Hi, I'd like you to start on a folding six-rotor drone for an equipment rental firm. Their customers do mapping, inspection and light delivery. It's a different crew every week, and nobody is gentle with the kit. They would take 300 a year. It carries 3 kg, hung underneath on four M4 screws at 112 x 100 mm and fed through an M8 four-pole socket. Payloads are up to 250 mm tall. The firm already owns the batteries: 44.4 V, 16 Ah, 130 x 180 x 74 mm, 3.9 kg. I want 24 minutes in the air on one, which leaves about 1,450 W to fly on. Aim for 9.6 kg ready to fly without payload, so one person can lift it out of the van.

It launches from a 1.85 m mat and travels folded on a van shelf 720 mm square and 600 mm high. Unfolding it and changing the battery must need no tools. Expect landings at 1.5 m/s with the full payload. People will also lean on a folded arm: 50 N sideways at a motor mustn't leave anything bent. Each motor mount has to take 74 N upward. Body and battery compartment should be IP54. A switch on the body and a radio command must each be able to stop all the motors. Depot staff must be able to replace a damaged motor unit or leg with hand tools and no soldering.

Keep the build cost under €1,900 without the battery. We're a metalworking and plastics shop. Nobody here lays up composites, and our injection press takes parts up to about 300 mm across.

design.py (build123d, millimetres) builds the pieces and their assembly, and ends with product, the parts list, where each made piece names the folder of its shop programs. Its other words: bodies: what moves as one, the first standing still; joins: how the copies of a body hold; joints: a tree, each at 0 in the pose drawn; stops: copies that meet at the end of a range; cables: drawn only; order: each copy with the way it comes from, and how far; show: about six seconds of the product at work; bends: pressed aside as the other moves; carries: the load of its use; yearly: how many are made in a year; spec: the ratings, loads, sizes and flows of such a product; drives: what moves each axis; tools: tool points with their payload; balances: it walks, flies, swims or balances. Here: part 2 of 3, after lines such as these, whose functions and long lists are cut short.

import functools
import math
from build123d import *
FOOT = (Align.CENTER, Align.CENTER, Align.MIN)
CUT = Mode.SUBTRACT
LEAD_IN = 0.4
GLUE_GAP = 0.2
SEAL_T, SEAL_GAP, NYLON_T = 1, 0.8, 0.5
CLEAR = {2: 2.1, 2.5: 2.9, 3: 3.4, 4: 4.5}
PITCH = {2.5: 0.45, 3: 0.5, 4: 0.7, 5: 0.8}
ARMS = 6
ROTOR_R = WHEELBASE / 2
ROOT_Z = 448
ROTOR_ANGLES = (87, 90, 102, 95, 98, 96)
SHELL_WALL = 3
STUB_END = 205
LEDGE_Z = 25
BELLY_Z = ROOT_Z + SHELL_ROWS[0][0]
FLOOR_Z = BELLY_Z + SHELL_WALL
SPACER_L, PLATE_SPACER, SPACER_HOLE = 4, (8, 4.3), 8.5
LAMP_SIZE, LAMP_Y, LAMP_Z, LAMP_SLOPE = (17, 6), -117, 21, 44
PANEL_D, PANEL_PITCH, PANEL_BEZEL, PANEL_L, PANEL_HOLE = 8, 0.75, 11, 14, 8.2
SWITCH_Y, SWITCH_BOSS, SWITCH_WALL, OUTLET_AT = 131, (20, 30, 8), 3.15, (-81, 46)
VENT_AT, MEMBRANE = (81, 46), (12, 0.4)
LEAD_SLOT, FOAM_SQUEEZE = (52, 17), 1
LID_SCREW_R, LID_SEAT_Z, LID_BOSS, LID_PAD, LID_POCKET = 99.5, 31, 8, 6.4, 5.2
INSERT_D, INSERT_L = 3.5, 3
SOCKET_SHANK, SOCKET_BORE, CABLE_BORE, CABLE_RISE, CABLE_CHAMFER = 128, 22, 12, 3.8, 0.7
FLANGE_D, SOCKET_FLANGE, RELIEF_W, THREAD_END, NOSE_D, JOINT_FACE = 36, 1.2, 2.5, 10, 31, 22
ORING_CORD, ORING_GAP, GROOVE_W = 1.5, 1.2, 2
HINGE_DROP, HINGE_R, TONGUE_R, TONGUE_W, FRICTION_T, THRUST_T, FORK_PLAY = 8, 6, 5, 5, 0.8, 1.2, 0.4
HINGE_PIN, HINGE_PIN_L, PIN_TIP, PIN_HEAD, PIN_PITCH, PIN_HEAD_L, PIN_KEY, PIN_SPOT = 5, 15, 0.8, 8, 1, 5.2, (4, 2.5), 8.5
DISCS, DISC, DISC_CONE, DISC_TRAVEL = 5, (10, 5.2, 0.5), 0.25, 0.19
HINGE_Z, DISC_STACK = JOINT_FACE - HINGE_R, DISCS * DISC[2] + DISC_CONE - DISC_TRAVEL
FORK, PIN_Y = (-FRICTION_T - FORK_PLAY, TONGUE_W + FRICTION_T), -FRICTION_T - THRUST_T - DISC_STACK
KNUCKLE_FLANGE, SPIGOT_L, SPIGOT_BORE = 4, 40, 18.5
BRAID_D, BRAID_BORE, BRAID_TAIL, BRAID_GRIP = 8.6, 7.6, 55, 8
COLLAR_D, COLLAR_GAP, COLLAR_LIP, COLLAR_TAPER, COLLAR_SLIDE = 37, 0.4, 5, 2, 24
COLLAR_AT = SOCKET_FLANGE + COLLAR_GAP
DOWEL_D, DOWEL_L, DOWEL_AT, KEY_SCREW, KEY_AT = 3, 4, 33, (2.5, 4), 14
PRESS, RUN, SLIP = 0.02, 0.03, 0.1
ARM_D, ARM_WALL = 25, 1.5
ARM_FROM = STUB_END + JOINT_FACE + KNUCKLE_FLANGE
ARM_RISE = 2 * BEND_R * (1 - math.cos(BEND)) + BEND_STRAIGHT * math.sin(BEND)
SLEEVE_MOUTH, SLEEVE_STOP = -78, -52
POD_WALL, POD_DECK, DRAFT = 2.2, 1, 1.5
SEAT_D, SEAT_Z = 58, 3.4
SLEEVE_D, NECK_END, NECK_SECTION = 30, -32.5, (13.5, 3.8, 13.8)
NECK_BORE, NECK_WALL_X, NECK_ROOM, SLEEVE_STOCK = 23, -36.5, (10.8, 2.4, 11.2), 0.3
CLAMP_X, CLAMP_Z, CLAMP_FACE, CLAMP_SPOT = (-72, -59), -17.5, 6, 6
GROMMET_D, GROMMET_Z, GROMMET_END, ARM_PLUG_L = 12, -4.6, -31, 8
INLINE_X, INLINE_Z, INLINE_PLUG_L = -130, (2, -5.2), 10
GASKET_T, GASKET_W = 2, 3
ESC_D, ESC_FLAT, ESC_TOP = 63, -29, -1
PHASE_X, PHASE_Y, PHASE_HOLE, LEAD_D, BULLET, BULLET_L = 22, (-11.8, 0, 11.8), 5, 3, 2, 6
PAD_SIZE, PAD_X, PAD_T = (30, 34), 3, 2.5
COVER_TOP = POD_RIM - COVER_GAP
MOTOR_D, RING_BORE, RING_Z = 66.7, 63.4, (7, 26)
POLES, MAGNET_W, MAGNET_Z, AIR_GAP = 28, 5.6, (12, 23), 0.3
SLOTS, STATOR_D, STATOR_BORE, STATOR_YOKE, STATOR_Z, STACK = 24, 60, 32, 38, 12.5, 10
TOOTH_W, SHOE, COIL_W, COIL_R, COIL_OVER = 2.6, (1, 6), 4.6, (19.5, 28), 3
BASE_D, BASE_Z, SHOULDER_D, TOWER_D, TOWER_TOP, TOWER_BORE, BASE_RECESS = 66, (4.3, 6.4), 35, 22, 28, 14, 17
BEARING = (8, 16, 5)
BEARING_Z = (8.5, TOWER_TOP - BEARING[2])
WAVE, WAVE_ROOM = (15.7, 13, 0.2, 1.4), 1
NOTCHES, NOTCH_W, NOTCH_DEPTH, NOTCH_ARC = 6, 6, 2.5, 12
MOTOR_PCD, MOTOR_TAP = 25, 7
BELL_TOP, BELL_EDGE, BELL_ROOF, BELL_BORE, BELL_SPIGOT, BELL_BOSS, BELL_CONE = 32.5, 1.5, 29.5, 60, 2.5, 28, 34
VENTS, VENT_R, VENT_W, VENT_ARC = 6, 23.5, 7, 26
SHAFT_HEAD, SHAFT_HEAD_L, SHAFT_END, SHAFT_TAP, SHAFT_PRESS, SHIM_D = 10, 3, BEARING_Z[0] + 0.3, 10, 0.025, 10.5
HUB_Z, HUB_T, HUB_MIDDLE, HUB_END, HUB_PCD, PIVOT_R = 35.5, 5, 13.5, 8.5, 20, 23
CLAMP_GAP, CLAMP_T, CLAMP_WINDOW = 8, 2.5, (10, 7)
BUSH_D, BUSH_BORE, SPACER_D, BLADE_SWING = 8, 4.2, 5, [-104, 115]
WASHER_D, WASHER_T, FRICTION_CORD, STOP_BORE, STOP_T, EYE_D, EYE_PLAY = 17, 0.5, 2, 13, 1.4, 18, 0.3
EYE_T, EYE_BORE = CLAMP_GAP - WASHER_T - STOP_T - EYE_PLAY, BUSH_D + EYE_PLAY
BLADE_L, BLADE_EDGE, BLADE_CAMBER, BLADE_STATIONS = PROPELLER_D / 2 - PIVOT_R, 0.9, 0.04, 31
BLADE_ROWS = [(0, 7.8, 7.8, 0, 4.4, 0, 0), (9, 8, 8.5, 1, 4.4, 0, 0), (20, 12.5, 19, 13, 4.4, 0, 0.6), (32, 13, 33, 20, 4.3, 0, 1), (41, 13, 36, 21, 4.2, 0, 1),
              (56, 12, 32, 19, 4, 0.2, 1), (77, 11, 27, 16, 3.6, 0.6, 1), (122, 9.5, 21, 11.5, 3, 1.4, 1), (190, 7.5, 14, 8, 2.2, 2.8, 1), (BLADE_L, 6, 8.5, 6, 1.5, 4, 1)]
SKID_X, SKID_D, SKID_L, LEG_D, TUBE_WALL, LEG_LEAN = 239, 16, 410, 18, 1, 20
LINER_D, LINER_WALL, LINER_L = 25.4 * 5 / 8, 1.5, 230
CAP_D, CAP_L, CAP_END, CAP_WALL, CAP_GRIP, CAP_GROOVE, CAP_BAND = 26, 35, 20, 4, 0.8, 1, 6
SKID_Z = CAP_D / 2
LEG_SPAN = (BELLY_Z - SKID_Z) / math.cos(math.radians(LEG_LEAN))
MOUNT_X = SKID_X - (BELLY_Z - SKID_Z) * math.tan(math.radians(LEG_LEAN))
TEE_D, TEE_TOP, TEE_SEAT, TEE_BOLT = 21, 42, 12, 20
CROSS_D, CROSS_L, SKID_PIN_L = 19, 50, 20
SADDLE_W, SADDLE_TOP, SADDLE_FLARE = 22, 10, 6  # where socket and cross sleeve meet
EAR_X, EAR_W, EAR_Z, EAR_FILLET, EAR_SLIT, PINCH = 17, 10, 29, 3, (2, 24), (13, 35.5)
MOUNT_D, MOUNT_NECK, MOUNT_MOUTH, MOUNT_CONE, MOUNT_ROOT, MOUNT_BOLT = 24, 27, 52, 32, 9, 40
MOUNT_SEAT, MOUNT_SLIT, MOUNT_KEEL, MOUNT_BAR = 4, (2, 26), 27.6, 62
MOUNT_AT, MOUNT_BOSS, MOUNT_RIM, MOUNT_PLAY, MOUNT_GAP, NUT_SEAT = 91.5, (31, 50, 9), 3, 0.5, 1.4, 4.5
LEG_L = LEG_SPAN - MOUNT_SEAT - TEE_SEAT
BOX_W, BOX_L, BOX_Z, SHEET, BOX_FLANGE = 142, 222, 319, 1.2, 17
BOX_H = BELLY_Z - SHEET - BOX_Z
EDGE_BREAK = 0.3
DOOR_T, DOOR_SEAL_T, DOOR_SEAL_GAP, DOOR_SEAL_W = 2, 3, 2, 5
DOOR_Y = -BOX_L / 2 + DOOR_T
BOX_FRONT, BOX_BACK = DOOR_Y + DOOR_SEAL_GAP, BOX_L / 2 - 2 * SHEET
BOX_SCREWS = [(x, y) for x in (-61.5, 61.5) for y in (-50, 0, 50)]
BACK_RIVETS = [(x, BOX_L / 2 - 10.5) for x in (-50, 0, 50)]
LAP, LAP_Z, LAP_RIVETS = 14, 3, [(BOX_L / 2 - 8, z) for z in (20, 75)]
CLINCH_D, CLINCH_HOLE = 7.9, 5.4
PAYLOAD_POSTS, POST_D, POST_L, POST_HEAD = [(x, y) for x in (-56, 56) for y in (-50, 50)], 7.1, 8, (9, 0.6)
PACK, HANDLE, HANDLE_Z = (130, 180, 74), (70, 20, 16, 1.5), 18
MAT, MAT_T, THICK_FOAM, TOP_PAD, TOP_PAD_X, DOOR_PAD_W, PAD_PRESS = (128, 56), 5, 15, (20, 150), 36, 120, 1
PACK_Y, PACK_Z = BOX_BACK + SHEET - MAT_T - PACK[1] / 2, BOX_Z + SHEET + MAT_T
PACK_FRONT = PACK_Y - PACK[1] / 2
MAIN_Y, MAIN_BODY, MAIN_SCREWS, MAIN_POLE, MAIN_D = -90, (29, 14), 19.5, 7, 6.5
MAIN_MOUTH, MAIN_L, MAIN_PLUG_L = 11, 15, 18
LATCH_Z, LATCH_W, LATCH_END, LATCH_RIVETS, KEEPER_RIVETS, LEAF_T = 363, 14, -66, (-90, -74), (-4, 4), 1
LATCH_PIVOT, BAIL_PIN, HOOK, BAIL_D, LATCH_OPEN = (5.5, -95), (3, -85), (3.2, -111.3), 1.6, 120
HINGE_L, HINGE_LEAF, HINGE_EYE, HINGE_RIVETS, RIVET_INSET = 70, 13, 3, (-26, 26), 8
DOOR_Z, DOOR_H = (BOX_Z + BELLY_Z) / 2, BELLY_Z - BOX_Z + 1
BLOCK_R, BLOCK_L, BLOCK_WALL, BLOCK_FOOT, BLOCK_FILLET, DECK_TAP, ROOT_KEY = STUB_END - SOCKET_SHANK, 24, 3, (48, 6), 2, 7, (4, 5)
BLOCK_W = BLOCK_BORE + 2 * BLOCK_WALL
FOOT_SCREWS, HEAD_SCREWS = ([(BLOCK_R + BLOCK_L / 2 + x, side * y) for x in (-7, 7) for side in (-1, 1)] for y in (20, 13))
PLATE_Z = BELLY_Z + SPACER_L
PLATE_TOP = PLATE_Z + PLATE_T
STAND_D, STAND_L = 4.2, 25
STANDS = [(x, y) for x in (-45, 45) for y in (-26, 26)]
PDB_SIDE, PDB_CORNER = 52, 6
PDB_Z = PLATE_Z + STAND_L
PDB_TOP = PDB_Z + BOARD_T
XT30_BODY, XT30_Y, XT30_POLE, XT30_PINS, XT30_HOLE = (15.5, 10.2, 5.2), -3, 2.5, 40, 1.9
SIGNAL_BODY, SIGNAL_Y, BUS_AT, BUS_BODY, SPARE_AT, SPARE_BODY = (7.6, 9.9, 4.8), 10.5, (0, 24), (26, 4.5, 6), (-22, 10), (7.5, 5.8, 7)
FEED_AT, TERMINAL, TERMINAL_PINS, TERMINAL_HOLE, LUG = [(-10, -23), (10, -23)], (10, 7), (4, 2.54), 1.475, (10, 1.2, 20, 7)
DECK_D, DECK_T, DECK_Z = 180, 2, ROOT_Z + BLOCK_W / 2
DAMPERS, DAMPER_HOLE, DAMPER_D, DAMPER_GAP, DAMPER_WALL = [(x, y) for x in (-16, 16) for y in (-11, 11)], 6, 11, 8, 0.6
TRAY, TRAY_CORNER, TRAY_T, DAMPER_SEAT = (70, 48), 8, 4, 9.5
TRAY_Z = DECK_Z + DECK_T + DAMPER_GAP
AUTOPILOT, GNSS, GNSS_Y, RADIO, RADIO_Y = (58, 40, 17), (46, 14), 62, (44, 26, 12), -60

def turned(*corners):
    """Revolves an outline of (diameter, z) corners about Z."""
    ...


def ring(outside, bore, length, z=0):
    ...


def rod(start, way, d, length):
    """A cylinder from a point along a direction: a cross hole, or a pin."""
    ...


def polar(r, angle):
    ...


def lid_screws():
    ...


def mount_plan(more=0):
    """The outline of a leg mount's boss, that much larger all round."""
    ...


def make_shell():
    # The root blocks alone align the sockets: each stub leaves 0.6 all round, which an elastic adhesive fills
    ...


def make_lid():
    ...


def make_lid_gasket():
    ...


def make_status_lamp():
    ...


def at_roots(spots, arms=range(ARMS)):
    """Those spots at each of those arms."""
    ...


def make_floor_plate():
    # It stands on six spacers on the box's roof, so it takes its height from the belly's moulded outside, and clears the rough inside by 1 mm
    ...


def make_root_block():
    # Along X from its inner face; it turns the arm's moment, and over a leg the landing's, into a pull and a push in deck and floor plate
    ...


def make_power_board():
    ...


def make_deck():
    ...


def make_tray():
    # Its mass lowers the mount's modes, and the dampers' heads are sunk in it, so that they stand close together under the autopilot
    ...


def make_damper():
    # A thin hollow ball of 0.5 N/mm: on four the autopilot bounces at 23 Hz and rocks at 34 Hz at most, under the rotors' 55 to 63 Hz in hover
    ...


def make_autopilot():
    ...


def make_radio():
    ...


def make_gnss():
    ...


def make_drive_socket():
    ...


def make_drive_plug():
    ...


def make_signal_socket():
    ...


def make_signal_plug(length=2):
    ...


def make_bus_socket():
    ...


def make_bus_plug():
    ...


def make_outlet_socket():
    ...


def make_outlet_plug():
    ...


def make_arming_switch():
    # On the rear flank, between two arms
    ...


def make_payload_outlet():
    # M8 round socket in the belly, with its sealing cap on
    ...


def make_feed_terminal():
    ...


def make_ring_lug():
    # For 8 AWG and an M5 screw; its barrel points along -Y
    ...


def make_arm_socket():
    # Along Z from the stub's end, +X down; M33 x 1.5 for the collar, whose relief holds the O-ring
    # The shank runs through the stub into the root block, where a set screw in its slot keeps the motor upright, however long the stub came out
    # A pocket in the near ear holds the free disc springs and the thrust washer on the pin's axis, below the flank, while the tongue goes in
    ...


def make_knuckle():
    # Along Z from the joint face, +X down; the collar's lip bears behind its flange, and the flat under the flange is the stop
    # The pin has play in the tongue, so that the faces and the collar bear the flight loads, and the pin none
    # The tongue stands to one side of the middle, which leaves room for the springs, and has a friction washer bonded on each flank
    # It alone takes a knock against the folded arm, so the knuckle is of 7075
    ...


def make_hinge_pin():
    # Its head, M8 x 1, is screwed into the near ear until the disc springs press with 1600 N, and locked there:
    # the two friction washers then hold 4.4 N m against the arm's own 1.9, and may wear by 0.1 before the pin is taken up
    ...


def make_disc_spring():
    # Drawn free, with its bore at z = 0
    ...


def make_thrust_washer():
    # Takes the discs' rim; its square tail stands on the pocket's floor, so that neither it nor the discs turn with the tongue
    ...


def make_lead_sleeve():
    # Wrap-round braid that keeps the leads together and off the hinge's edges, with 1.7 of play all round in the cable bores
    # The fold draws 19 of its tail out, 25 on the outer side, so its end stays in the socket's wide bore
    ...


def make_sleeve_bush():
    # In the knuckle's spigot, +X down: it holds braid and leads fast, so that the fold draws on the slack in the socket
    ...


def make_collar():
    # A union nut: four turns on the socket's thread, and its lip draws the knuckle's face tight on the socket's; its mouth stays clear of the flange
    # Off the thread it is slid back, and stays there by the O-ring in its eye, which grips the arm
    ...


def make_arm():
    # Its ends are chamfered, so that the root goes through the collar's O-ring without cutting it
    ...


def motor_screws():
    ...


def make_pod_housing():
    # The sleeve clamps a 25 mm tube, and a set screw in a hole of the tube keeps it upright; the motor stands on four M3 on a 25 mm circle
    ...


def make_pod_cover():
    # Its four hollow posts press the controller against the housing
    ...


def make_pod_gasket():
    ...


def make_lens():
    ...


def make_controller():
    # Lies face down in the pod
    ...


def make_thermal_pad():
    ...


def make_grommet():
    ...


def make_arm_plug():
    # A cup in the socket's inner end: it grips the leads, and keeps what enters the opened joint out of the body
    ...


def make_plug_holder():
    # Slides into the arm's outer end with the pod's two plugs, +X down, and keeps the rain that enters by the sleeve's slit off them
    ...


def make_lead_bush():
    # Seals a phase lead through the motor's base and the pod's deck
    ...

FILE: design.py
def make_phase_pin():
    # A 2 mm bullet on the end of a winding, potted in its bush; the controller is pushed onto the three
    tip, top = ESC_TOP - BULLET_L + 1, BASE_Z[1] + 1
    return turned((0, tip), (BULLET - 0.8, tip), (BULLET + PRESS, tip + 0.6), (BULLET + PRESS, ESC_TOP + 0.5), (LEAD_D, ESC_TOP + 0.5), (LEAD_D, top), (0, top))


def make_phase_socket():
    return ring(LEAD_D - RUN, BULLET, BULLET_L, ESC_TOP - BULLET_L)


# ---------------------------------------------------------------- motor

def base_outline():
    seat, top, c, (_, race, width), (low, high) = STATOR_BORE - 0.06, STATOR_Z + STACK, LEAD_IN, BEARING, BEARING_Z
    outside = [(SEAT_D - SLIP - 2 * c, SEAT_Z), (SEAT_D - SLIP, SEAT_Z + c), (SEAT_D - SLIP, BASE_Z[0]), (BASE_D, BASE_Z[0]), (BASE_D, BASE_Z[1]), (SHOULDER_D, BASE_Z[1]), (SHOULDER_D, STATOR_Z),
               (seat, STATOR_Z), (seat, top - c), (seat - 2 * c, top), (TOWER_D, top), (TOWER_D, TOWER_TOP - c), (TOWER_D - 2 * c, TOWER_TOP)]
    d = race + RUN
    inside = [(d + 2 * c, TOWER_TOP), (d, TOWER_TOP - c), (d, high - WAVE_ROOM), (TOWER_BORE, high - WAVE_ROOM), (TOWER_BORE, low + width), (d, low + width), (d, low), (BASE_RECESS, low - 0.5), (BASE_RECESS, SEAT_Z)]
    return outside, inside


def notch():
    """A cooling notch in the rim of the motor's base."""
    with BuildSketch() as slot:
        SlotArc(Edge.make_circle((BASE_D + NOTCH_W) / 2 - NOTCH_DEPTH, start_angle=-NOTCH_ARC / 2, end_angle=NOTCH_ARC / 2), NOTCH_W)
    return slot.sketch


def make_motor_base():
    # Two seats for 688 bearings: the lower outer ring is bonded against its shoulder and takes the thrust, the upper one slides on a wave washer
    outside, inside = base_outline()
    slot = notch()
    with BuildPart() as base:
        add(turned(*outside, *inside))
        with Locations(*motor_screws()):
            add(tapped(3, MOTOR_TAP, SEAT_Z), mode=CUT)
        with Locations(*[(PHASE_X, y) for y in PHASE_Y]):
            add(ring(PHASE_HOLE, 0, BASE_Z[1] - SEAT_Z, SEAT_Z), mode=CUT)
        with BuildSketch(Plane.XY.offset(SEAT_Z)):
            with PolarLocations(0, NOTCHES):
                add(slot)
        extrude(amount=BASE_Z[1] - SEAT_Z, mode=CUT)
    return base.part


def make_wave_washer():
    # Drawn free; it preloads the two bearings with about 25 N, and takes up the tolerances of their stack
    outside, bore, thick, high = WAVE
    crest = (outside + bore) / 4
    wave = [(crest * k / 4, (high - thick) / 2 * (1 + math.cos(math.pi * k / 2))) for k in range(-5, 6)]
    with BuildPart() as washer:
        with BuildSketch(Plane.XZ):
            with BuildLine():
                low, top = (Spline(*[(x, z + lift) for x, z in wave]) for lift in (0, thick))
                for end in (0, 1):
                    Line(low @ end, top @ end)
            make_face()
        extrude(amount=outside, both=True)
        add(ring(outside, bore, 2 * high, -high / 2), mode=Mode.INTERSECT)
    return washer.part


def tapped(d, depth, z=0):
    """A blind tapped hole upward from z, with three pitches of plain hole and the drill's point beyond."""
    core, end = d - PITCH[d], z + depth + 3 * PITCH[d]
    return turned((0, z), (d, z), (d, z + depth), (core, z + depth), (core, end), (0, end + 0.3 * core))


def make_stator():
    with BuildPart() as stator:
        with BuildSketch():
            Circle(STATOR_YOKE / 2)
            with PolarLocations((STATOR_YOKE + STATOR_D) / 4 - 0.5, SLOTS):
                Rectangle((STATOR_D - STATOR_YOKE) / 2, TOOTH_W)
            with PolarLocations(STATOR_D / 2 - SHOE[0] / 2 - 0.15, SLOTS):
                Rectangle(*SHOE)
            Circle(STATOR_BORE / 2, mode=CUT)
        extrude(amount=STACK)
        with Locations((0, 0, STACK / 2)), PolarLocations(sum(COIL_R) / 2, SLOTS):
            Box(COIL_R[1] - COIL_R[0], COIL_W, STACK + 2 * COIL_OVER)
    return stator.part


def make_magnet_ring():
    face = STATOR_D / 2 + AIR_GAP
    with BuildPart() as rotor:
        add(ring(MOTOR_D, RING_BORE, RING_Z[1] - RING_Z[0], RING_Z[0]))
        with BuildSketch(Plane.XY.offset(MAGNET_Z[0])):
            with PolarLocations(face + 1, POLES):
                Rectangle(2, MAGNET_W)
        extrude(amount=MAGNET_Z[1] - MAGNET_Z[0])
    return rotor.part


def bell_outline():
    spigot, low, c, bore = RING_BORE - 0.06, RING_Z[1] - BELL_SPIGOT, LEAD_IN, BEARING[0]
    outside = [(spigot - 2 * c, low), (spigot, low + c), (spigot, RING_Z[1]), (MOTOR_D - 2 * c, RING_Z[1]), (MOTOR_D, RING_Z[1] + c), (MOTOR_D, BELL_TOP - BELL_EDGE),
               (MOTOR_D - 2 * BELL_EDGE, BELL_TOP), (BELL_CONE, BELL_TOP), (BELL_BOSS, HUB_Z)]
    inside = [(bore + 2 * c, HUB_Z), (bore, HUB_Z - c), (bore, BELL_ROOF), (BELL_BORE - 2, BELL_ROOF), (BELL_BORE, BELL_ROOF - 1), (BELL_BORE, low)]
    return outside, inside


def hub_screws():
    return [polar(HUB_PCD / 2, 90 * k) for k in range(4)]


def vent():
    with BuildSketch() as slot:
        SlotArc(Edge.make_circle(VENT_R, start_angle=-VENT_ARC / 2, end_angle=VENT_ARC / 2), VENT_W)
    return slot.sketch


def make_bell():
    # The propeller's face has four M3 on a 20 mm circle
    outside, inside = bell_outline()
    slot = vent()
    with BuildPart() as bell:
        add(turned(*outside, *inside))
        with BuildSketch(Plane.XY.offset(BELL_ROOF)):
            with PolarLocations(0, VENTS):
                add(slot)
            with Locations(*hub_screws()):
                Circle(1.5)
        extrude(amount=HUB_Z - BELL_ROOF, mode=CUT)
    return bell.part


def shaft_outline():
    d, top, c = BEARING[0], HUB_Z + SHAFT_HEAD_L, 0.3
    return [(d - 2 * c, SHAFT_END), (d, SHAFT_END + c), (d, BELL_ROOF), (d + SHAFT_PRESS, BELL_ROOF + 0.2), (d + SHAFT_PRESS, HUB_Z), (SHAFT_HEAD - RUN, HUB_Z), (SHAFT_HEAD - RUN, top - c), (SHAFT_HEAD - RUN - 2 * c, top)]


def make_shaft():
    # Its head holds the bell down against the thrust, and centres the hub
    with BuildPart() as shaft:
        add(turned((0, SHAFT_END), *shaft_outline(), (0, HUB_Z + SHAFT_HEAD_L)))
        add(tapped(5, SHAFT_TAP, SHAFT_END), mode=CUT)
    return shaft.part


def make_shim():
    return ring(SHIM_D, BEARING[0] + SLIP, BELL_ROOF - TOWER_TOP)


def make_bearing_sleeve():
    # Between the inner rings, so that the shaft's screw clamps both
    return ring(SHIM_D, BEARING[0] + 2 * SLIP, BEARING_Z[1] - BEARING_Z[0] - BEARING[2])


def make_inner_ring():
    return ring(10.6, BEARING[0], BEARING[2])


def make_outer_ring():
    _, d, width = BEARING
    return turned((13.4, 0), (d, 0), (d, width), (13.4, width), (13.4, width - 0.3), (10.7, width - 0.3), (10.7, 0.3), (13.4, 0.3))


# ---------------------------------------------------------------- propeller

def lozenge():
    """The outline of hub and clamp plate: round in the middle and at both pivots."""
    lean = math.degrees(math.acos((HUB_MIDDLE - HUB_END) / PIVOT_R))
    (x0, y0), (x1, y1) = polar(HUB_MIDDLE, lean), polar(HUB_END, lean)
    with BuildSketch() as outline:
        Polygon((-PIVOT_R - x1, -y1), (-x0, -y0), (x0, -y0), (PIVOT_R + x1, -y1), (PIVOT_R + x1, y1), (x0, y0), (-x0, y0), (-PIVOT_R - x1, y1), align=None)
        Circle(HUB_MIDDLE)
        with Locations((-PIVOT_R, 0), (PIVOT_R, 0)):
            Circle(HUB_END)
    return outline.sketch


def make_hub():
    outline = lozenge()
    with BuildPart() as hub:
        with BuildSketch():
            add(outline)
            Circle(SHAFT_HEAD / 2, mode=CUT)
            with Locations(*hub_screws()):
                Circle(CLEAR[3] / 2, mode=CUT)
            with Locations((-PIVOT_R, 0), (PIVOT_R, 0)):
                Circle(2, mode=CUT)
        extrude(amount=HUB_T)
    return hub.part


def make_clamp_plate():
    outline = lozenge()
    with BuildPart() as plate:
        with BuildSketch():
            add(outline)
            with Locations(*hub_screws()[::2]):
                RectangleRounded(*CLAMP_WINDOW, 3, mode=CUT)
            with Locations(*hub_screws()[1::2]):
                Circle(CLEAR[3] / 2, mode=CUT)
            with Locations((-PIVOT_R, 0), (PIVOT_R, 0)):
                Circle(BUSH_BORE / 2, mode=CUT)
        extrude(amount=CLAMP_T)
    return plate.part


def make_pivot_bush():
    return turned((BUSH_BORE, 0), (BUSH_D, 0), (BUSH_D, CLAMP_GAP - 0.3), (BUSH_D - 0.3, CLAMP_GAP), (BUSH_BORE, CLAMP_GAP))


def blade_row(x):
    """The blade's sizes at x, on curves through its rows that never overshoot them."""
    rates = [[(v - u) / (b[0] - a[0]) for u, v in zip(a, b)] for a, b in zip(BLADE_ROWS, BLADE_ROWS[1:])]
    slopes = [rates[0], *([2 * p * q / (p + q) if p * q > 0 else 0 for p, q in zip(a, b)] for a, b in zip(rates, rates[1:])), rates[-1]]
    k = max(i for i, row in enumerate(BLADE_ROWS[:-1]) if row[0] <= x)
    step = BLADE_ROWS[k + 1][0] - BLADE_ROWS[k][0]
    t = (x - BLADE_ROWS[k][0]) / step
    return [(1 + 2 * t) * (1 - t) ** 2 * a + t * (1 - t) ** 2 * step * p + t * t * (3 - 2 * t) * b + t * t * (t - 1) * step * q
            for a, b, p, q in zip(BLADE_ROWS[k], BLADE_ROWS[k + 1], slopes[k], slopes[k + 1])]


def aerofoil(x, side):
    """Points from nose to tail at x: on the back (side 1), the face (-1) or the camber line (0)."""
    _, nose, tail, pitch, thick, lift, foil = blade_row(x)
    points = []
    for k in range(11):
        u = (1 - math.cos(math.pi * k / 10)) / 2
        flat = math.sqrt(1 - (2 * u - 1) ** 4)
        depth = (1 - foil) * thick * flat + foil * (2.6 * math.sqrt(u) * (1 - u) * (thick - BLADE_EDGE) + BLADE_EDGE * math.sqrt(flat))
        y, z = polar(nose - u * (nose + tail), pitch)
        points.append((x, y, z + lift + foil * BLADE_CAMBER * (nose + tail) * 4 * u * (1 - u) + side * depth / 2))
    return points


def blade_stations():
    return [BLADE_L * k / (BLADE_STATIONS - 1) for k in range(BLADE_STATIONS)]


@functools.cache
def make_blade_ccw():
    # The eye has 0.3 of play on its bush and between its hard faces, more than the moulding and the washers scatter and swell
    # An O-ring inside the stop ring, squeezed by 15%, gives the friction, and bears no flight load
    sections = [Wire([Edge.make_spline(aerofoil(x, side)[::side], parameters=list(range(11))) for side in (1, -1)]) for x in blade_stations()]
    with BuildPart() as blade:
        add(Solid.make_loft(sections))
        Cylinder(EYE_D / 2, EYE_T)
        Cylinder(EYE_BORE / 2, EYE_T, mode=CUT)
    return blade.part


def make_blade_cw():
    other = make_blade_ccw()
    with BuildPart() as blade:
        mirror(other, Plane.XZ)
    return blade.part


# ---------------------------------------------------------------- landing gear

def mount_outline():
    end, bore, c = -MOUNT_MOUTH, LEG_D + SLIP, LEAD_IN
    outside = [(MOUNT_D - 2, end), (MOUNT_D, end + 2), (MOUNT_D, -MOUNT_CONE), (MOUNT_NECK, -MOUNT_ROOT), (MOUNT_BAR, -MOUNT_ROOT)]
    return outside, [(bore, -MOUNT_SEAT), (bore, end + c), (bore + 2 * c, end)]


def mount_face(height=0):
    """A level plane over the middle of the mount's boss, that high above the belly's outside."""
    return Plane(Rot(0, LEG_LEAN, 0) * Pos(MOUNT_AT - MOUNT_X, 0, height))


def mount_holes():
    return [(x - MOUNT_AT, y) for x, y in FOOT_SCREWS]


def keel_centre():
    """Where the sleeve leaves the foot, from the middle of the boss."""
    return MOUNT_X - MOUNT_AT + MOUNT_ROOT * math.sin(math.radians(LEG_LEAN))


def make_leg_mount():
    # Along the leg, from where its axis meets the belly. Its boss goes through the belly and bears on the floor plate, so no nylon is clamped;
    # four full nuts of class 8, with threadlocker, hold it from outside on the root block's screws. The leg is not bonded: one bolt on its neutral axis draws the slit sleeve shut
    outside, inside = mount_outline()
    boss, flange, (slit, slit_end) = mount_plan(), mount_plan(MOUNT_RIM), MOUNT_SLIT
    with BuildPart() as foot:
        with BuildSketch(mount_face(-MOUNT_GAP)):
            add(boss)
        extrude(amount=MOUNT_GAP + SPACER_L)
        chamfer(foot.faces().sort_by(Axis(mount_face().origin, mount_face().z_dir))[-1].edges(), LEAD_IN)
        with BuildSketch(mount_face(-NUT_SEAT)):
            add(flange)
        extrude(amount=NUT_SEAT - MOUNT_GAP)
        with BuildSketch(mount_face(-NUT_SEAT)):
            with Locations((keel_centre() + MOUNT_MOUTH / 2, 0)):
                SlotCenterToCenter(MOUNT_MOUTH, MOUNT_KEEL)
        extrude(amount=-MOUNT_MOUTH)
    with BuildPart() as mount:
        add(turned(*outside, (MOUNT_BAR, 2 * MOUNT_ROOT), (0, 2 * MOUNT_ROOT), (0, -MOUNT_SEAT), *inside))
        add(foot.part, mode=Mode.INTERSECT)
        with BuildSketch(mount_face(-NUT_SEAT)):
            with Locations(*mount_holes()):
                Circle(CLEAR[4] / 2)
        extrude(amount=NUT_SEAT + SPACER_L, mode=CUT)
        with BuildSketch(Plane.YZ):
            with Locations((0, -MOUNT_MOUTH)):
                SlotOverall(2 * (MOUNT_MOUTH - slit_end), slit, rotation=90)
        extrude(amount=-MOUNT_D, mode=CUT)
        add(rod((0, MOUNT_D, -MOUNT_BOLT), (0, -1, 0), CLEAR[4], 2 * MOUNT_D), mode=CUT)
    return mount.part


def make_mount_gasket():
    # Between the mount's flange and the belly
    boss, flange = mount_plan(), mount_plan(MOUNT_RIM)
    with BuildPart() as gasket:
        with BuildSketch():
            add(flange)
            add(boss, mode=CUT)
        extrude(amount=GASKET_T)
    return gasket.part


def make_leg():
    with BuildPart() as leg:
        add(ring(LEG_D, LEG_D - 2 * TUBE_WALL, LEG_L))
        add(rod((LEG_D, 0, TEE_BOLT - TEE_SEAT), (-1, 0, 0), CLEAR[3], 2 * LEG_D), mode=CUT)
        add(rod((0, LEG_D, LEG_L + MOUNT_SEAT - MOUNT_BOLT), (0, -1, 0), CLEAR[4], 2 * LEG_D), mode=CUT)
    return leg.part


def make_leg_liner():
    with BuildPart() as liner:
        add(ring(LINER_D, LINER_D - 2 * LINER_WALL, LINER_L, -LINER_L))
        add(rod((0, LEG_D, MOUNT_SEAT - MOUNT_BOLT), (0, -1, 0), CLEAR[4], 2 * LEG_D), mode=CUT)
    return liner.part


def make_skid():
    with BuildPart() as skid:
        add(ring(SKID_D, SKID_D - 2 * TUBE_WALL, SKID_L, -SKID_L / 2))
        add(rod((SKID_D, 0, 0), (-1, 0, 0), DOWEL_D + SLIP, 2 * SKID_D), mode=CUT)
    return skid.part


def tee_socket():
    bore = LEG_D + SLIP
    return [(bore + 0.6, TEE_TOP), (bore, TEE_TOP - 0.3), (bore, TEE_SEAT)]


def tee_ear():
    """The plan of the tee's socket with its clamping ear."""
    with BuildSketch() as plan:
        Circle(TEE_D / 2)
        Rectangle(EAR_X, EAR_W, align=(Align.MIN, Align.CENTER))
        fillet([v for v in plan.vertices() if abs(v.Y) > 1 and v.X < EAR_X - 1], EAR_FILLET + 0.2)
        fillet(plan.vertices().group_by(Axis.X)[-1], 1)
    return plan.sketch


def saddle_flank(r):
    """The (x, z) ends of the flank that rises from a circle about the skid's axis to the socket."""
    x, z = polar(r, -SADDLE_FLARE)
    return (x, z), (x + (SADDLE_TOP - z) * math.tan(math.radians(SADDLE_FLARE)), SADDLE_TOP)


def make_tee():
    # A screw draws the slit ear shut on the leg, and a cross bolt keeps the skid square
    # The skid is bonded and pinned in a cross sleeve three diameters long: a heel-first landing with 300 N on one cap puts 9 MPa on the bond
    ear, (slit, slit_end), (x, z), ((x0, z0), (x1, z1)) = tee_ear(), EAR_SLIT, PINCH, saddle_flank(CROSS_D / 2)
    with BuildPart() as tee:
        add(rod((0, -CROSS_L / 2, 0), (0, 1, 0), CROSS_D, CROSS_L))
        with BuildSketch(Plane.XZ):
            Polygon((-x0, z0), (x0, z0), (x1, z1), (-x1, z1), align=None)
        extrude(amount=SADDLE_W / 2, both=True)
        add(ring(TEE_D, 0, EAR_Z - SADDLE_TOP, SADDLE_TOP))
        with BuildSketch(Plane.XY.offset(EAR_Z)):
            add(ear)
        extrude(amount=TEE_TOP - EAR_Z)
        add(turned((0, TEE_TOP), *tee_socket(), (0, TEE_SEAT)), mode=CUT)
        with BuildSketch(Plane.YZ):
            with Locations((0, TEE_TOP)):
                SlotOverall(2 * (TEE_TOP - slit_end), slit, rotation=90)
        extrude(amount=EAR_X, mode=CUT)
        add(rod((x, 0, z), (0, -1, 0), CLEAR[3], EAR_W), mode=CUT)
        add(rod((x, 0, z), (0, 1, 0), 3, EAR_W), mode=CUT)
        bore, end, c = SKID_D + GLUE_GAP, CROSS_L / 2, LEAD_IN
        add(turned((0, -end), (bore + 2 * c, -end), (bore, c - end), (bore, end - c), (bore + 2 * c, end), (0, end)), rotation=(90, 0, 0), mode=CUT)
        add(rod((TEE_D, 0, 0), (-1, 0, 0), DOWEL_D - PRESS, 2 * TEE_D), mode=CUT)
        add(rod((TEE_D, 0, TEE_BOLT), (-1, 0, 0), CLEAR[3], 2 * TEE_D), mode=CUT)
    return tee.part


def make_skid_cap():
    # A barrel with two grooves; the skid ends at z = 0
    middle, bore = CAP_WALL - CAP_L / 2, SKID_D - CAP_GRIP
    with BuildPart() as cap:
        with BuildSketch(Plane.XZ) as section:
            with BuildLine():
                flank = ThreePointArc((CAP_END / 2, CAP_WALL - CAP_L), (CAP_D / 2, middle), (CAP_END / 2, CAP_WALL))
                Polyline(flank @ 1, (0, CAP_WALL), (0, 0), (bore / 2, 0), (bore / 2, CAP_WALL - CAP_L + 1), (bore / 2 + 0.6, CAP_WALL - CAP_L), flank @ 0)
            make_face()
            fillet(section.vertices().group_by(Axis.Y)[-1].sort_by(Axis.X)[-1], 3)
            with Locations((CAP_D / 2 - 0.4, middle - CAP_BAND), (CAP_D / 2 - 0.4, middle + CAP_BAND)):
                Circle(CAP_GROOVE, mode=CUT)
        revolve(axis=Axis.Z)
    return cap.part


# ---------------------------------------------------------------- battery box

def side_rivets():
    """(x, y, z) where the hinge and the latch are riveted to the box's walls, from its floor."""
    return [(-BOX_W / 2, -BOX_L / 2 + RIVET_INSET, DOOR_Z - BOX_Z + z) for z in HINGE_RIVETS] + [(BOX_W / 2, y, LATCH_Z - BOX_Z) for y in LATCH_RIVETS]


def lap_rivets():
    """(x, y, z) where the back wall's flanges are riveted to the box's walls, from its floor."""
    return [(side * BOX_W / 2, y, z) for side in (-1, 1) for y, z in LAP_RIVETS]


def door_rivets():
    """(x, z) on the door, from its middle."""
    return [(RIVET_INSET - BOX_W / 2, z) for z in HINGE_RIVETS] + [(BOX_W / 2 - RIVET_INSET, LATCH_Z - DOOR_Z + z) for z in KEEPER_RIVETS]

def deburred(sketch, length, both=False):
    """A sheet extruded from the sketch, with its cut edges broken on both sides."""
    with BuildPart() as sheet:
        extrude(sketch, amount=length, both=both)
        rims = [face for face in sheet.faces().filter_by(GeomType.PLANE) if 2 * face.area / face.outer_wire().length < SHEET]
        chamfer([edge for edge in sheet.edges() if abs(edge.length - SHEET) > 0.01 and any(edge in rim.edges() for rim in rims)], EDGE_BREAK)
    return sheet.part


def make_box():
    with BuildPart() as box:
        with BuildSketch(Plane.XZ.offset(-BOX_BACK), mode=Mode.PRIVATE) as walls:
            with Locations((0, BOX_H / 2)):
                RectangleRounded(BOX_W, BOX_H, 2 * SHEET)
                RectangleRounded(BOX_W - 2 * SHEET, BOX_H - 2 * SHEET, SHEET, mode=CUT)
            with Locations((0, BOX_H)):
                Rectangle(BOX_W - 2 * BOX_FLANGE, 4 * SHEET, mode=CUT)
        add(deburred(walls.sketch, BOX_BACK - BOX_FRONT))
        with BuildSketch():
            with Locations(*PAYLOAD_POSTS):
                Circle(POST_D / 2)
            with Locations(*BACK_RIVETS):
                Circle(CLEAR[2] / 2)
        extrude(amount=SHEET, mode=CUT)
        with Locations(*BOX_SCREWS):
            add(ring(CLINCH_HOLE, 0, SHEET, BOX_H - SHEET), mode=CUT)
        for x, y, z in side_rivets() + lap_rivets():
            add(rod((x, y, z), (-x, 0, 0), CLEAR[2], SHEET), mode=CUT)
    return box.part


def make_box_top():
    # Roof and back wall, with flanges under the floor and round both walls; all laps are bedded in sealant, and so is the roof on the belly
    high, flat = BOX_H + 2 * SHEET, BOX_W / 2 - SHEET
    with BuildPart() as top:
        with BuildSketch(Plane.YZ, mode=Mode.PRIVATE) as back:
            with Locations((-BOX_L / 2, BOX_H / 2)):
                RectangleRounded(2 * BOX_L, high, 2 * SHEET)
                RectangleRounded(2 * BOX_L - 2 * SHEET, BOX_H, SHEET, mode=CUT)
            with Locations((BOX_L / 2 - BOX_FLANGE, 0)):
                Rectangle(2 * BOX_L, 3 * high, align=(Align.MAX, Align.CENTER), mode=CUT)
        add(deburred(back.sketch, flat, both=True))
        with BuildSketch(Plane.XY.offset(LAP_Z), mode=Mode.PRIVATE) as laps:
            RectangleRounded(BOX_W + 2 * SHEET, BOX_L, 2 * SHEET)
            RectangleRounded(BOX_W, BOX_L - 2 * SHEET, SHEET, mode=CUT)
            with Locations((0, -LAP)):
                Rectangle(2 * BOX_W, BOX_L, mode=CUT)
        add(deburred(laps.sketch, BOX_H - 2 * LAP_Z))
        with BuildSketch(Plane.XY.offset(BOX_H), mode=Mode.PRIVATE) as roof:
            with Locations((0, BOX_FRONT)):
                Rectangle(BOX_W, BOX_BACK - BOX_FRONT, align=FOOT[1:])
        add(deburred(roof.sketch, SHEET))
        with BuildSketch(Plane.XY.offset(BOX_H)):
            with Locations(*BOX_SCREWS):
                Circle(CLEAR[4] / 2)
            with Locations((0, MAIN_Y)):
                Rectangle(MAIN_BODY[0] + 0.5, MAIN_BODY[1] + 0.5)
                with Locations((-MAIN_SCREWS, 0), (MAIN_SCREWS, 0)):
                    Circle(CLEAR[3] / 2)
        extrude(amount=SHEET, mode=CUT)
        with Locations(*BACK_RIVETS):
            add(ring(CLEAR[2], 0, SHEET, -SHEET), mode=CUT)
        for x, y, z in lap_rivets():
            add(rod((x, y, z), (x, 0, 0), CLEAR[2], SHEET), mode=CUT)
    return top.part


def make_door():
    with BuildPart() as door:
        with BuildSketch():
            RectangleRounded(BOX_W, DOOR_H, 2)
            with Locations(*door_rivets()):
                Circle(CLEAR[2] / 2, mode=CUT)
        extrude(amount=DOOR_T)
    return door.part


def make_door_seal():
    # The latch presses it by a third onto the box's edges, which it overlaps by 0.5 above and below
    with BuildPart() as seal:
        with BuildSketch():
            RectangleRounded(BOX_W, DOOR_H, 2)
            RectangleRounded(BOX_W - 2 * DOOR_SEAL_W, DOOR_H - 2 * DOOR_SEAL_W, 2, mode=CUT)
        extrude(amount=DOOR_SEAL_T)
    return seal.part


def hinge_leaf(fixed):
    """One leaf of the door's hinge, about its pin: the fixed one runs along +Y, the other along +X."""
    eye, third = HINGE_EYE / 2, HINGE_L / 3
    flat = (lambda a, b: (a, b)) if fixed else (lambda a, b: (b, a))
    with BuildPart() as leaf:
        with Locations(flat(eye - LEAF_T / 2, eye + HINGE_LEAF / 2 + 0.1)):
            Box(*flat(LEAF_T, HINGE_LEAF - 0.2), HINGE_L)
        for z in (-third, third) if fixed else (0,):
            with Locations((0, 0, z)):
                Cylinder(eye, third - 0.2)
                with Locations(flat(eye - LEAF_T / 2, eye / 2 + 0.2)):
                    Box(*flat(LEAF_T, eye + 0.4), third - 0.2)
        Cylinder(0.75 if fixed else 0.78, HINGE_L - 0.2, mode=Mode.ADD if fixed else CUT)
        for z in HINGE_RIVETS:
            add(rod((*flat(0, eye + RIVET_INSET), z), (*flat(1, 0), 0), CLEAR[2], eye), mode=CUT)
    return leaf.part


def make_hinge_leaf():
    return hinge_leaf(True)


def make_door_leaf():
    return hinge_leaf(False)


def make_latch_base():
    # On the box's wall at x = 0
    (x, y), inner = LATCH_PIVOT, LATCH_W - 2 * LEAF_T - 0.4
    with BuildPart() as base:
        with BuildSketch(Plane.YZ):
            with Locations((y + 11, 0)):
                RectangleRounded(30, LATCH_W, 2)
            with Locations(*[(at, 0) for at in LATCH_RIVETS]):
                Circle(CLEAR[2] / 2, mode=CUT)
        extrude(amount=LEAF_T)
        with Locations((x / 2, y, 0)):
            Box(x, 4, inner)
        with Locations((x, y, 0)):
            Cylinder(2, inner)
            Cylinder(1, LATCH_W)
    return base.part


def make_latch_lever():
    # Shut, it points away from the keeper, and the bail's pin lies 3.8 mm nearer the wall than the line from the hook through the pivot:
    # past centre, so that the door's seal holds it down on its base, and has to be pressed 0.5 mm further to let it go
    (x, y), top = LATCH_PIVOT, LATCH_PIVOT[0] + 2.5
    with BuildPart() as lever:
        with BuildSketch():
            Polygon((top, y), (x - 2.5, y), (LEAF_T, y + 7), (LEAF_T, y + 19), (top - 2, LATCH_END), (top, LATCH_END), align=None)
            with Locations(LATCH_PIVOT):
                Circle(2.5)
                Circle(1 + RUN, mode=CUT)
            with Locations(BAIL_PIN):
                Circle(BAIL_D / 2 + RUN, mode=CUT)
        extrude(amount=LATCH_W / 2, both=True)
        with BuildSketch():
            Polygon((0, y - 3), (top, y - 3), (top, y + 3), (top - LEAF_T, y + 3), (top - LEAF_T, LATCH_END), (0, LATCH_END), align=None)
        extrude(amount=LATCH_W / 2 - LEAF_T, both=True, mode=CUT)
    return lever.part


def make_latch_bail():
    # A wire loop along -Y from its pin in the lever
    length, width = math.dist(BAIL_PIN, HOOK), LATCH_W + 2 * BAIL_D + 1.2
    with BuildPart() as bail:
        with BuildLine(Plane.YZ) as wire:
            FilletPolyline((0, -width / 2), (0, width / 2), (-length, width / 2), (-length, -width / 2), radius=BAIL_D, close=True)
        with BuildSketch():
            Circle(BAIL_D / 2)
        sweep(path=wire.wire())
    return bail.part


def make_keeper():
    # An angle round the door's edge, at x = y = 0; the hook on its short leg turns back over the bail
    x, y, t = HOOK[0] + BAIL_D / 2 + 0.3, HOOK[1] + BOX_L / 2 + BAIL_D / 2, LEAF_T
    with BuildPart() as keeper:
        with BuildSketch():
            Polygon((-12, 0), (-12, -t), (0.4 + t, -t), (0.4 + t, y), (x, y), (x, y - BAIL_D), (x + t, y - BAIL_D), (x + t, y + t), (0.4 + t, y + t), (0.4 + t, 5), (0.4, 5), (0.4, 0), align=None)
        extrude(amount=6.5, both=True)
        for z in KEEPER_RIVETS:
            add(rod((-RIVET_INSET, 0, z), (0, -1, 0), CLEAR[2], t), mode=CUT)
    return keeper.part


def make_pack():
    # It is drawn out by the webbing handle on its front
    wide, deep, high, thick = HANDLE
    with BuildPart() as pack:
        Box(*PACK, align=FOOT)
        fillet(pack.edges().filter_by(Axis.Y), 3)
        with BuildSketch(Plane.XY.offset(HANDLE_Z)):
            with Locations((0, -PACK[1] / 2)):
                RectangleRounded(wide, 2 * deep, 12)
                RectangleRounded(wide - 2 * thick, 2 * (deep - thick), 12 - thick, mode=CUT)
        extrude(amount=high)
    return pack.part


def foam_pad(length, width, thick, corner=4):
    with BuildPart() as pad:
        with BuildSketch():
            RectangleRounded(length, width, corner)
        extrude(amount=thick)
    return pad.part


def make_mat():
    # The pack slides in between pads on all sides, and the door shuts on the pad on its front, so that it needs no strap
    return foam_pad(*MAT, MAT_T)


def make_top_pad():
    return foam_pad(*TOP_PAD, THICK_FOAM)


def make_back_pad():
    # Fills the box's section, and so closes the corners between the back wall's flanges
    return foam_pad(BOX_W - 2 * SHEET + FOAM_SQUEEZE, BOX_H - SHEET + FOAM_SQUEEZE, MAT_T, 1)


def make_door_pad():
    # Firm foam on the pack's front, below its handle and plug; the door bears on it, and it comes out with the pack, which passes the bare door from 90 deg on
    return foam_pad(DOOR_PAD_W, PACK_FRONT + PAD_PRESS - DOOR_Y, THICK_FOAM)


def make_floor_seal():
    # Fills the slot in the belly, tight round the pack's socket
    with BuildPart() as seal:
        with BuildSketch():
            SlotOverall(*(size + 2 * FOAM_SQUEEZE for size in LEAD_SLOT))
            Rectangle(*(size - FOAM_SQUEEZE for size in MAIN_BODY), mode=CUT)
            with Locations((-MAIN_SCREWS, 0), (MAIN_SCREWS, 0)):
                Circle(3.2, mode=CUT)
        extrude(amount=SHELL_WALL)
    return seal.part


# ---------------------------------------------------------------- standard parts

def screw(head, d, length, key):
    """A socket screw from the (diameter, z) corners of its head."""
    tip, top = 0.12 * d, head[-1][1]
    with BuildPart() as part:
        add(turned((0, -length), (d - 2 * tip, -length), (d, tip - length), *head, (0, top)))
        with BuildSketch(Plane.XY.offset(top)):
            RegularPolygon(key / 2, 6, major_radius=False)
        extrude(amount=-0.35 * d, mode=CUT)
    return part.part


def make_button_screw(d, length):
    wide, high, key = {2.5: (4.7, 1.4, 1.5), 3: (5.7, 1.65, 2), 4: (7.6, 2.2, 2.5), 5: (9.5, 2.75, 3)}[d]
    return screw([(d, 0), (wide, 0), (wide, 0.15 * high), (0.82 * wide, 0.6 * high), (1.25 * key, high)], d, length, key)


def make_cap_screw(d, length):
    wide, key = {3: (5.5, 2.5), 4: (7, 3)}[d]
    return screw([(d, 0), (wide, 0), (wide, 0.9 * d), (wide - 0.2 * d, d)], d, length, key)


def make_countersunk_screw(length):
    return screw([(3, -1.86), (6.72, 0)], 3, length, 2)


def make_set_screw(d, length):
    return screw([(d, 0)], d, length, {2.5: 1.3, 4: 2}[d])


def make_nut(d, flats, high, collar=0):
    """A hexagon nut; a lock nut has a collar on it."""
    with BuildPart() as nut:
        with BuildSketch():
            RegularPolygon(flats / 2, 6, major_radius=False)
        extrude(amount=high)
        if collar:
            add(turned((0, high), (0.94 * flats, high), (0.8 * flats, high + collar), (0, high + collar)))
        Cylinder(d / 2, high + collar, align=FOOT, mode=CUT)
    return nut.part


def make_dowel(length):
    return turned((0, 0), (2.4, 0), (3, 0.3), (3, length - 0.3), (2.4, length), (0, length))


def make_rivet(grip):
    return turned((0, -grip - 1.2), (2.2, -grip - 0.9), (3.5, -grip), (2, -grip), (2, 0), (3.5, 0), (2.2, 0.9), (0, 1.2))


def make_clinch_nut():
    return turned((4, -0.9), (CLINCH_HOLE, -0.9), (CLINCH_HOLE, 0), (CLINCH_D, 0), (CLINCH_D, 2), (4, 2))


def make_payload_post():
    # Its head lies on the box's floor, and its thread is blind, so that it lets no water in
    return turned((0, -POST_HEAD[1]), (POST_HEAD[0], -POST_HEAD[1]), (POST_HEAD[0], 0), (POST_D, 0), (POST_D, POST_L), (4, POST_L), (4, 1), (0, 1))


def make_oring(bore, cord=ORING_CORD):
    with BuildPart() as oring:
        Torus((bore + cord) / 2, cord / 2)
    return oring.part


# ---------------------------------------------------------------- places

OUTWARD, DOWN, UPWARD, SIDEWAYS = Rot(0, 90, 0), Rot(180, 0, 0), Rot(0, -90, 0), Rot(-90, 0, 0)
ROOTS = [Rot(0, 0, 60 * k) * Pos(0, 0, ROOT_Z) for k in range(ARMS)]
SOCKETS = [root * Pos(STUB_END, 0, 0) * OUTWARD for root in ROOTS]
HINGES = [at * Pos(HINGE_DROP, 0, HINGE_Z) * SIDEWAYS for at in SOCKETS]
PODS = [root * Pos(ROTOR_R, 0, ARM_RISE) for root in ROOTS]
ROTORS = [pod * Rot(0, 0, angle) for pod, angle in zip(PODS, ROTOR_ANGLES)]
PIVOTS = [rotor * Rot(0, 0, turn) * Pos(PIVOT_R, 0, 0) for rotor in ROTORS for turn in (0, 180)]
PORTS = [Rot(0, 0, 60 * k) * Pos(0, 0, PDB_TOP) for k in range(ARMS)]
DRIVE_PORTS = [port * Pos(PDB_SIDE + 2, XT30_Y, XT30_BODY[2] / 2) for port in PORTS]
SIGNAL_PORTS = [port * Pos(PDB_SIDE, SIGNAL_Y, SIGNAL_BODY[2] / 2) for port in PORTS]
POD_DRIVE_PORTS, POD_SIGNAL_PORTS = ([pod * Pos(INLINE_X, 0, z) for pod in PODS] for z in INLINE_Z)
BUS_PORT, SPARE_PORT = (Pos(*at, PDB_TOP + body[2]) * Rot(0, 0, 90) * UPWARD for at, body in ((BUS_AT, BUS_BODY), (SPARE_AT, SPARE_BODY)))
PACK_PORT = Pos(0, MAIN_Y, BELLY_Z - SHEET - MAIN_MOUTH) * Rot(0, 0, 90) * OUTWARD
PANELS = [Pos(0, SWITCH_Y, ROOT_Z) * SIDEWAYS, Pos(*OUTLET_AT, BELLY_Z) * DOWN]
GEARS = [Rot(0, 0, turn) * Pos(SKID_X, 0, SKID_Z) * Rot(0, -LEG_LEAN, 0) for turn in (0, 180)]
TEE_BOLTS = [gear * Pos(0, 0, TEE_BOLT) * OUTWARD for gear in GEARS]
LEG_BOLTS = [gear * Pos(0, 0, LEG_SPAN - MOUNT_BOLT) * Rot(turn, 0, 0) for gear, turn in zip(GEARS, (90, -90))]
LEG_ROOTS, OTHER_ROOTS = (0, 3), (1, 2, 4, 5)
MATS = [*[Pos(0, y, BOX_Z + SHEET) for y in sorted({y for _, y in PAYLOAD_POSTS})], *[Rot(0, 0, turn) * Pos(BOX_W / 2 - SHEET, y, PACK_Z + PACK[2] / 2) * UPWARD * Rot(0, 0, 90) for turn, y in ((0, PACK_Y), (180, -PACK_Y))]]
DOOR = Pos(0, DOOR_Y, DOOR_Z) * Rot(90, 0, 0)
LATCH = Pos(BOX_W / 2, 0, LATCH_Z)
BAIL_LEAN = math.degrees(math.atan2(HOOK[0] - BAIL_PIN[0], BAIL_PIN[1] - HOOK[1]))
CLAMP_Z0, DECK_TOP = HUB_Z + HUB_T + CLAMP_GAP, DECK_Z + DECK_T
LUG_LEVEL = PDB_TOP + TERMINAL[1]

if __name__ == "__main__":
    shell, lid, lid_gasket = make_shell(), make_lid(), make_lid_gasket()
    socket, knuckle, collar, arm, oring = make_arm_socket(), make_knuckle(), make_collar(), make_arm(), make_oring(NOSE_D)
    arm_seal, friction_ring, lead_bush = make_oring(ARM_D), make_oring(BUSH_D, FRICTION_CORD), make_lead_bush()
    arm_plug, plug_holder, lead_sleeve, hinge_pin, disc_spring = make_arm_plug(), make_plug_holder(), make_lead_sleeve(), make_hinge_pin(), make_disc_spring()
    thrust_washer, sleeve_bush, liner, mount_gasket, plate_spacer = make_thrust_washer(), make_sleeve_bush(), make_leg_liner(), make_mount_gasket(), ring(*PLATE_SPACER, SPACER_L)
    block, set_screw, root_screw, phase_pin, phase_socket, wave_washer = make_root_block(), make_set_screw(*KEY_SCREW), make_set_screw(*ROOT_KEY), make_phase_pin(), make_phase_socket(), make_wave_washer()
    housing, cover, gasket, lens, controller, pad, grommet = make_pod_housing(), make_pod_cover(), make_pod_gasket(), make_lens(), make_controller(), make_thermal_pad(), make_grommet()
    base, stator, magnets, bell, shaft, shim, inner, outer = make_motor_base(), make_stator(), make_magnet_ring(), make_bell(), make_shaft(), make_shim(), make_inner_ring(), make_outer_ring()
    sleeve, hub, clamp_plate, bush, blade_cw, blade_ccw = make_bearing_sleeve(), make_hub(), make_clamp_plate(), make_pivot_bush(), make_blade_cw(), make_blade_ccw()
    mount, leg, tee, skid, cap = make_leg_mount(), make_leg(), make_tee(), make_skid(), make_skid_cap()
    mat, top_pad, damper, terminal, lug = make_mat(), make_top_pad(), make_damper(), make_feed_terminal(), make_ring_lug()
    drive_socket, drive_plug, signal_socket, signal_plug, inline_plug = make_drive_socket(), make_drive_plug(), make_signal_socket(), make_signal_plug(), make_signal_plug(INLINE_PLUG_L)
    dowel, lock_nut, clinch_nut, panel_nut = make_dowel(DOWEL_L), make_nut(3, 5.5, 2.4, 1.6), make_clinch_nut(), make_nut(PANEL_D, 10, 2)
    leaf_rivet, back_rivet, door_rivet = make_rivet(SHEET + LEAF_T), make_rivet(2 * SHEET), make_rivet(DOOR_T + LEAF_T)
    spacer, shaft_washer, friction_washer = ring(SPACER_D, 3.2, CLAMP_GAP), ring(10, 5.3, 1), ring(2 * TONGUE_R, HINGE_PIN + 0.2, FRICTION_T)
    blade_washer, stop_ring = ring(WASHER_D, BUSH_D + 0.4, WASHER_T), ring(WASHER_D, STOP_BORE, STOP_T)
    insert, standoff, payload_post = ring(INSERT_D, 2.5, INSERT_L, -INSERT_L), ring(STAND_D, 3, STAND_L), make_payload_post()
    floor_washer, socket_washer, panel_gasket = ring(7, 4, SEAL_T), ring(7.5, 3, SEAL_T), ring(PANEL_BEZEL, PANEL_D, SEAL_T)
    cover_washer, lid_washer = ring(6, 3.2, NYLON_T), ring(5, 2.5, SEAL_T)
    lid_screw, short_screw, cover_screw, hub_screw = make_button_screw(2.5, 10), make_button_screw(3, 6), make_button_screw(3, 8), make_button_screw(3, 10)
    plate_screw, tee_bolt, pivot_screw, shaft_screw = make_button_screw(3, 20), make_button_screw(3, 25), make_button_screw(4, 16), make_button_screw(5, 10)
    clamp_screw, pinch_screw, floor_screw, foot_screw = make_cap_screw(3, 12), make_cap_screw(3, 10), make_cap_screw(4, 14), make_cap_screw(4, 10)
    motor_screw, lug_screw, mount_screw, leg_bolt = make_countersunk_screw(8), make_button_screw(5, 6), make_cap_screw(4, 25), make_button_screw(4, 30)
    gear_nut, mount_nut, skid_pin = make_nut(4, 7, 3.2, 1.8), make_nut(4, 7, 3.2), make_dowel(SKID_PIN_L)

    assembly = Compound(children=[
        Pos(0, 0, ROOT_Z) * shell,  # Shell-1
        Pos(0, 0, ROOT_Z) * lid,  # Lid-1
        Pos(0, 0, ROOT_Z + LEDGE_Z) * lid_gasket,  # Lid gasket-1
        *[Pos(*at, ROOT_Z + LEDGE_Z) * insert for at in lid_screws()],  # Lid insert
        *[Pos(*at, ROOT_Z + LID_SEAT_Z) * lid_washer for at in lid_screws()],  # Lid washer
        *[Pos(*at, ROOT_Z + LID_SEAT_Z + SEAL_GAP) * lid_screw for at in lid_screws()],  # Lid screw
        Pos(0, LAMP_Y, ROOT_Z + LAMP_Z) * make_status_lamp(),  # Status lamp-1
        PANELS[0] * Pos(0, 0, SEAL_GAP) * make_arming_switch(),  # Arming switch-1
        PANELS[1] * Pos(0, 0, SEAL_GAP) * make_payload_outlet(),  # Payload outlet-1
        *[panel * panel_gasket for panel in PANELS],  # Panel gasket
        *[panel * DOWN * Pos(0, 0, wall) * panel_nut for panel, wall in zip(PANELS, (SWITCH_WALL, SHELL_WALL))],  # Panel nut
        Pos(*VENT_AT, FLOOR_Z) * ring(MEMBRANE[0], 0, MEMBRANE[1]),  # Vent-1
        *[Pos(*at, BELLY_Z) * plate_spacer for at in BOX_SCREWS],  # Plate spacer
        Pos(0, 0, PLATE_Z) * make_floor_plate(),  # Floor plate-1
        *[Pos(*at, PLATE_TOP) * floor_washer for at in BOX_SCREWS],  # Floor washer
        *[Pos(*at, PLATE_TOP + SEAL_GAP) * floor_screw for at in BOX_SCREWS],  # Floor screw
        *[Pos(*at, PLATE_Z) * standoff for at in STANDS],  # Standoff
        *[root * Pos(BLOCK_R, 0, 0) * block for root in ROOTS],  # Root block
        *[Pos(*at, PLATE_TOP + BLOCK_FOOT[1]) * foot_screw for at in at_roots(FOOT_SCREWS, OTHER_ROOTS)],  # Foot screw
        *[Pos(*at, PLATE_TOP + BLOCK_FOOT[1]) * mount_screw for at in at_roots(FOOT_SCREWS, LEG_ROOTS)],  # Mount screw
        *[root * Pos(BLOCK_R + BLOCK_L / 2, 0, BLOCK_W / 2) * root_screw for root in ROOTS],  # Root screw
        Pos(0, 0, PDB_Z) * make_power_board(),  # Power board-1
        *[port * drive_socket for port in DRIVE_PORTS],  # Drive socket
        *[port * drive_plug for port in DRIVE_PORTS],  # Drive plug
        *[port * signal_socket for port in SIGNAL_PORTS],  # Signal socket
        *[port * signal_plug for port in SIGNAL_PORTS],  # Signal plug
        BUS_PORT * make_bus_socket(),  # Bus socket-1
        BUS_PORT * make_bus_plug(),  # Bus plug-1
        SPARE_PORT * make_outlet_socket(),  # Outlet socket-1
        SPARE_PORT * make_outlet_plug(),  # Outlet plug-1
        *[Pos(*at, PDB_TOP) * terminal for at in FEED_AT],  # Feed terminal
        *[Pos(*at, LUG_LEVEL) * lug for at in FEED_AT],  # Ring lug
        *[Pos(*at, LUG_LEVEL + LUG[1]) * lug_screw for at in FEED_AT],  # Lug screw
        *[Pos(*at, PDB_TOP) * short_screw for at in STANDS],  # Board screw
        Pos(0, 0, DECK_Z) * make_deck(),  # Deck-1
        *[Pos(*at, DECK_TOP) * cover_screw for at in at_roots(HEAD_SCREWS)],  # Deck screw
        *[Pos(*at, DECK_TOP) * damper for at in DAMPERS],  # Damper
        Pos(0, 0, TRAY_Z) * make_tray(),  # Tray-1
        Pos(0, 0, TRAY_Z + TRAY_T) * make_autopilot(),  # Autopilot-1
        Pos(0, GNSS_Y, DECK_TOP) * make_gnss(),  # Satellite receiver-1
        Pos(0, RADIO_Y, DECK_TOP) * make_radio(),  # Radio-1
        *[at * socket for at in SOCKETS],  # Arm socket
        *[at * Pos(0, 0, 1 - SOCKET_SHANK) * arm_plug for at in SOCKETS],  # Arm plug
        *[at * Pos(0, 0, SOCKET_FLANGE + RELIEF_W - ORING_CORD / 2) * oring for at in SOCKETS],  # Joint seal
        *[at * Pos(0, 0, PIN_Y) * hinge_pin for at in HINGES],  # Hinge pin
        *[at * Pos(0, 0, PIN_Y + k * DISC[2]) * disc_spring for at in HINGES for k in range(DISCS)],  # Disc spring
        *[at * Pos(0, 0, PIN_Y + DISC_STACK) * thrust_washer for at in HINGES],  # Thrust washer
        *[at * Pos(0, 0, y) * friction_washer for at in HINGES for y in (-FRICTION_T, TONGUE_W)],  # Friction washer
        *[at * Pos(0, 0, JOINT_FACE) * knuckle for at in SOCKETS],  # Knuckle
        *[at * Pos(-CABLE_RISE, 0, JOINT_FACE) * lead_sleeve for at in SOCKETS],  # Lead sleeve
        *[at * Pos(0, 0, JOINT_FACE + BRAID_GRIP) * sleeve_bush for at in SOCKETS],  # Sleeve bush
        *[at * Pos(0, 0, COLLAR_AT) * collar for at in SOCKETS],  # Collar
        *[at * Pos(0, 0, JOINT_FACE + KNUCKLE_FLANGE + COLLAR_LIP / 2) * arm_seal for at in SOCKETS],  # Arm seal
        *[root * Pos(ARM_FROM, 0, 0) * arm for root in ROOTS],  # Arm
        *[root * Pos(ARM_FROM + DOWEL_AT, 0, SLIP - ARM_D / 2) * dowel for root in ROOTS],  # Root pin
        *[pod * Pos(INLINE_X + 3, 0, 0) * OUTWARD * plug_holder for pod in PODS],  # Plug holder
        *[port * drive_socket for port in POD_DRIVE_PORTS],  # Pod drive socket
        *[port * drive_plug for port in POD_DRIVE_PORTS],  # Pod drive plug
        *[port * signal_socket for port in POD_SIGNAL_PORTS],  # Pod signal socket
        *[port * inline_plug for port in POD_SIGNAL_PORTS],  # Pod signal plug
        *[pod * housing for pod in PODS],  # Pod housing
        *[pod * Pos(SLEEVE_STOP - KEY_AT, SLEEVE_D / 2, 0) * SIDEWAYS * set_screw for pod in PODS],  # Set screw
        *[pod * Pos(x, -CLAMP_FACE, CLAMP_Z) * Rot(90, 0, 0) * clamp_screw for pod in PODS for x in CLAMP_X],  # Clamp screw
        *[pod * Pos(NECK_WALL_X, 0, GROMMET_Z) * OUTWARD * grommet for pod in PODS],  # Grommet
        *[pod * Pos(PAD_X, 0, POD_DECK - PAD_T) * pad for pod in PODS],  # Thermal pad
        *[pod * Pos(0, 0, ESC_TOP) * DOWN * controller for pod in PODS],  # Controller
        *[pod * Pos(PHASE_X, y, 0) * phase_socket for pod in PODS for y in PHASE_Y],  # Phase socket
        *[pod * lens for pod in PODS],  # Lens
        *[pod * Pos(0, 0, COVER_TOP) * gasket for pod in PODS],  # Pod gasket
        *[pod * cover for pod in PODS],  # Pod cover
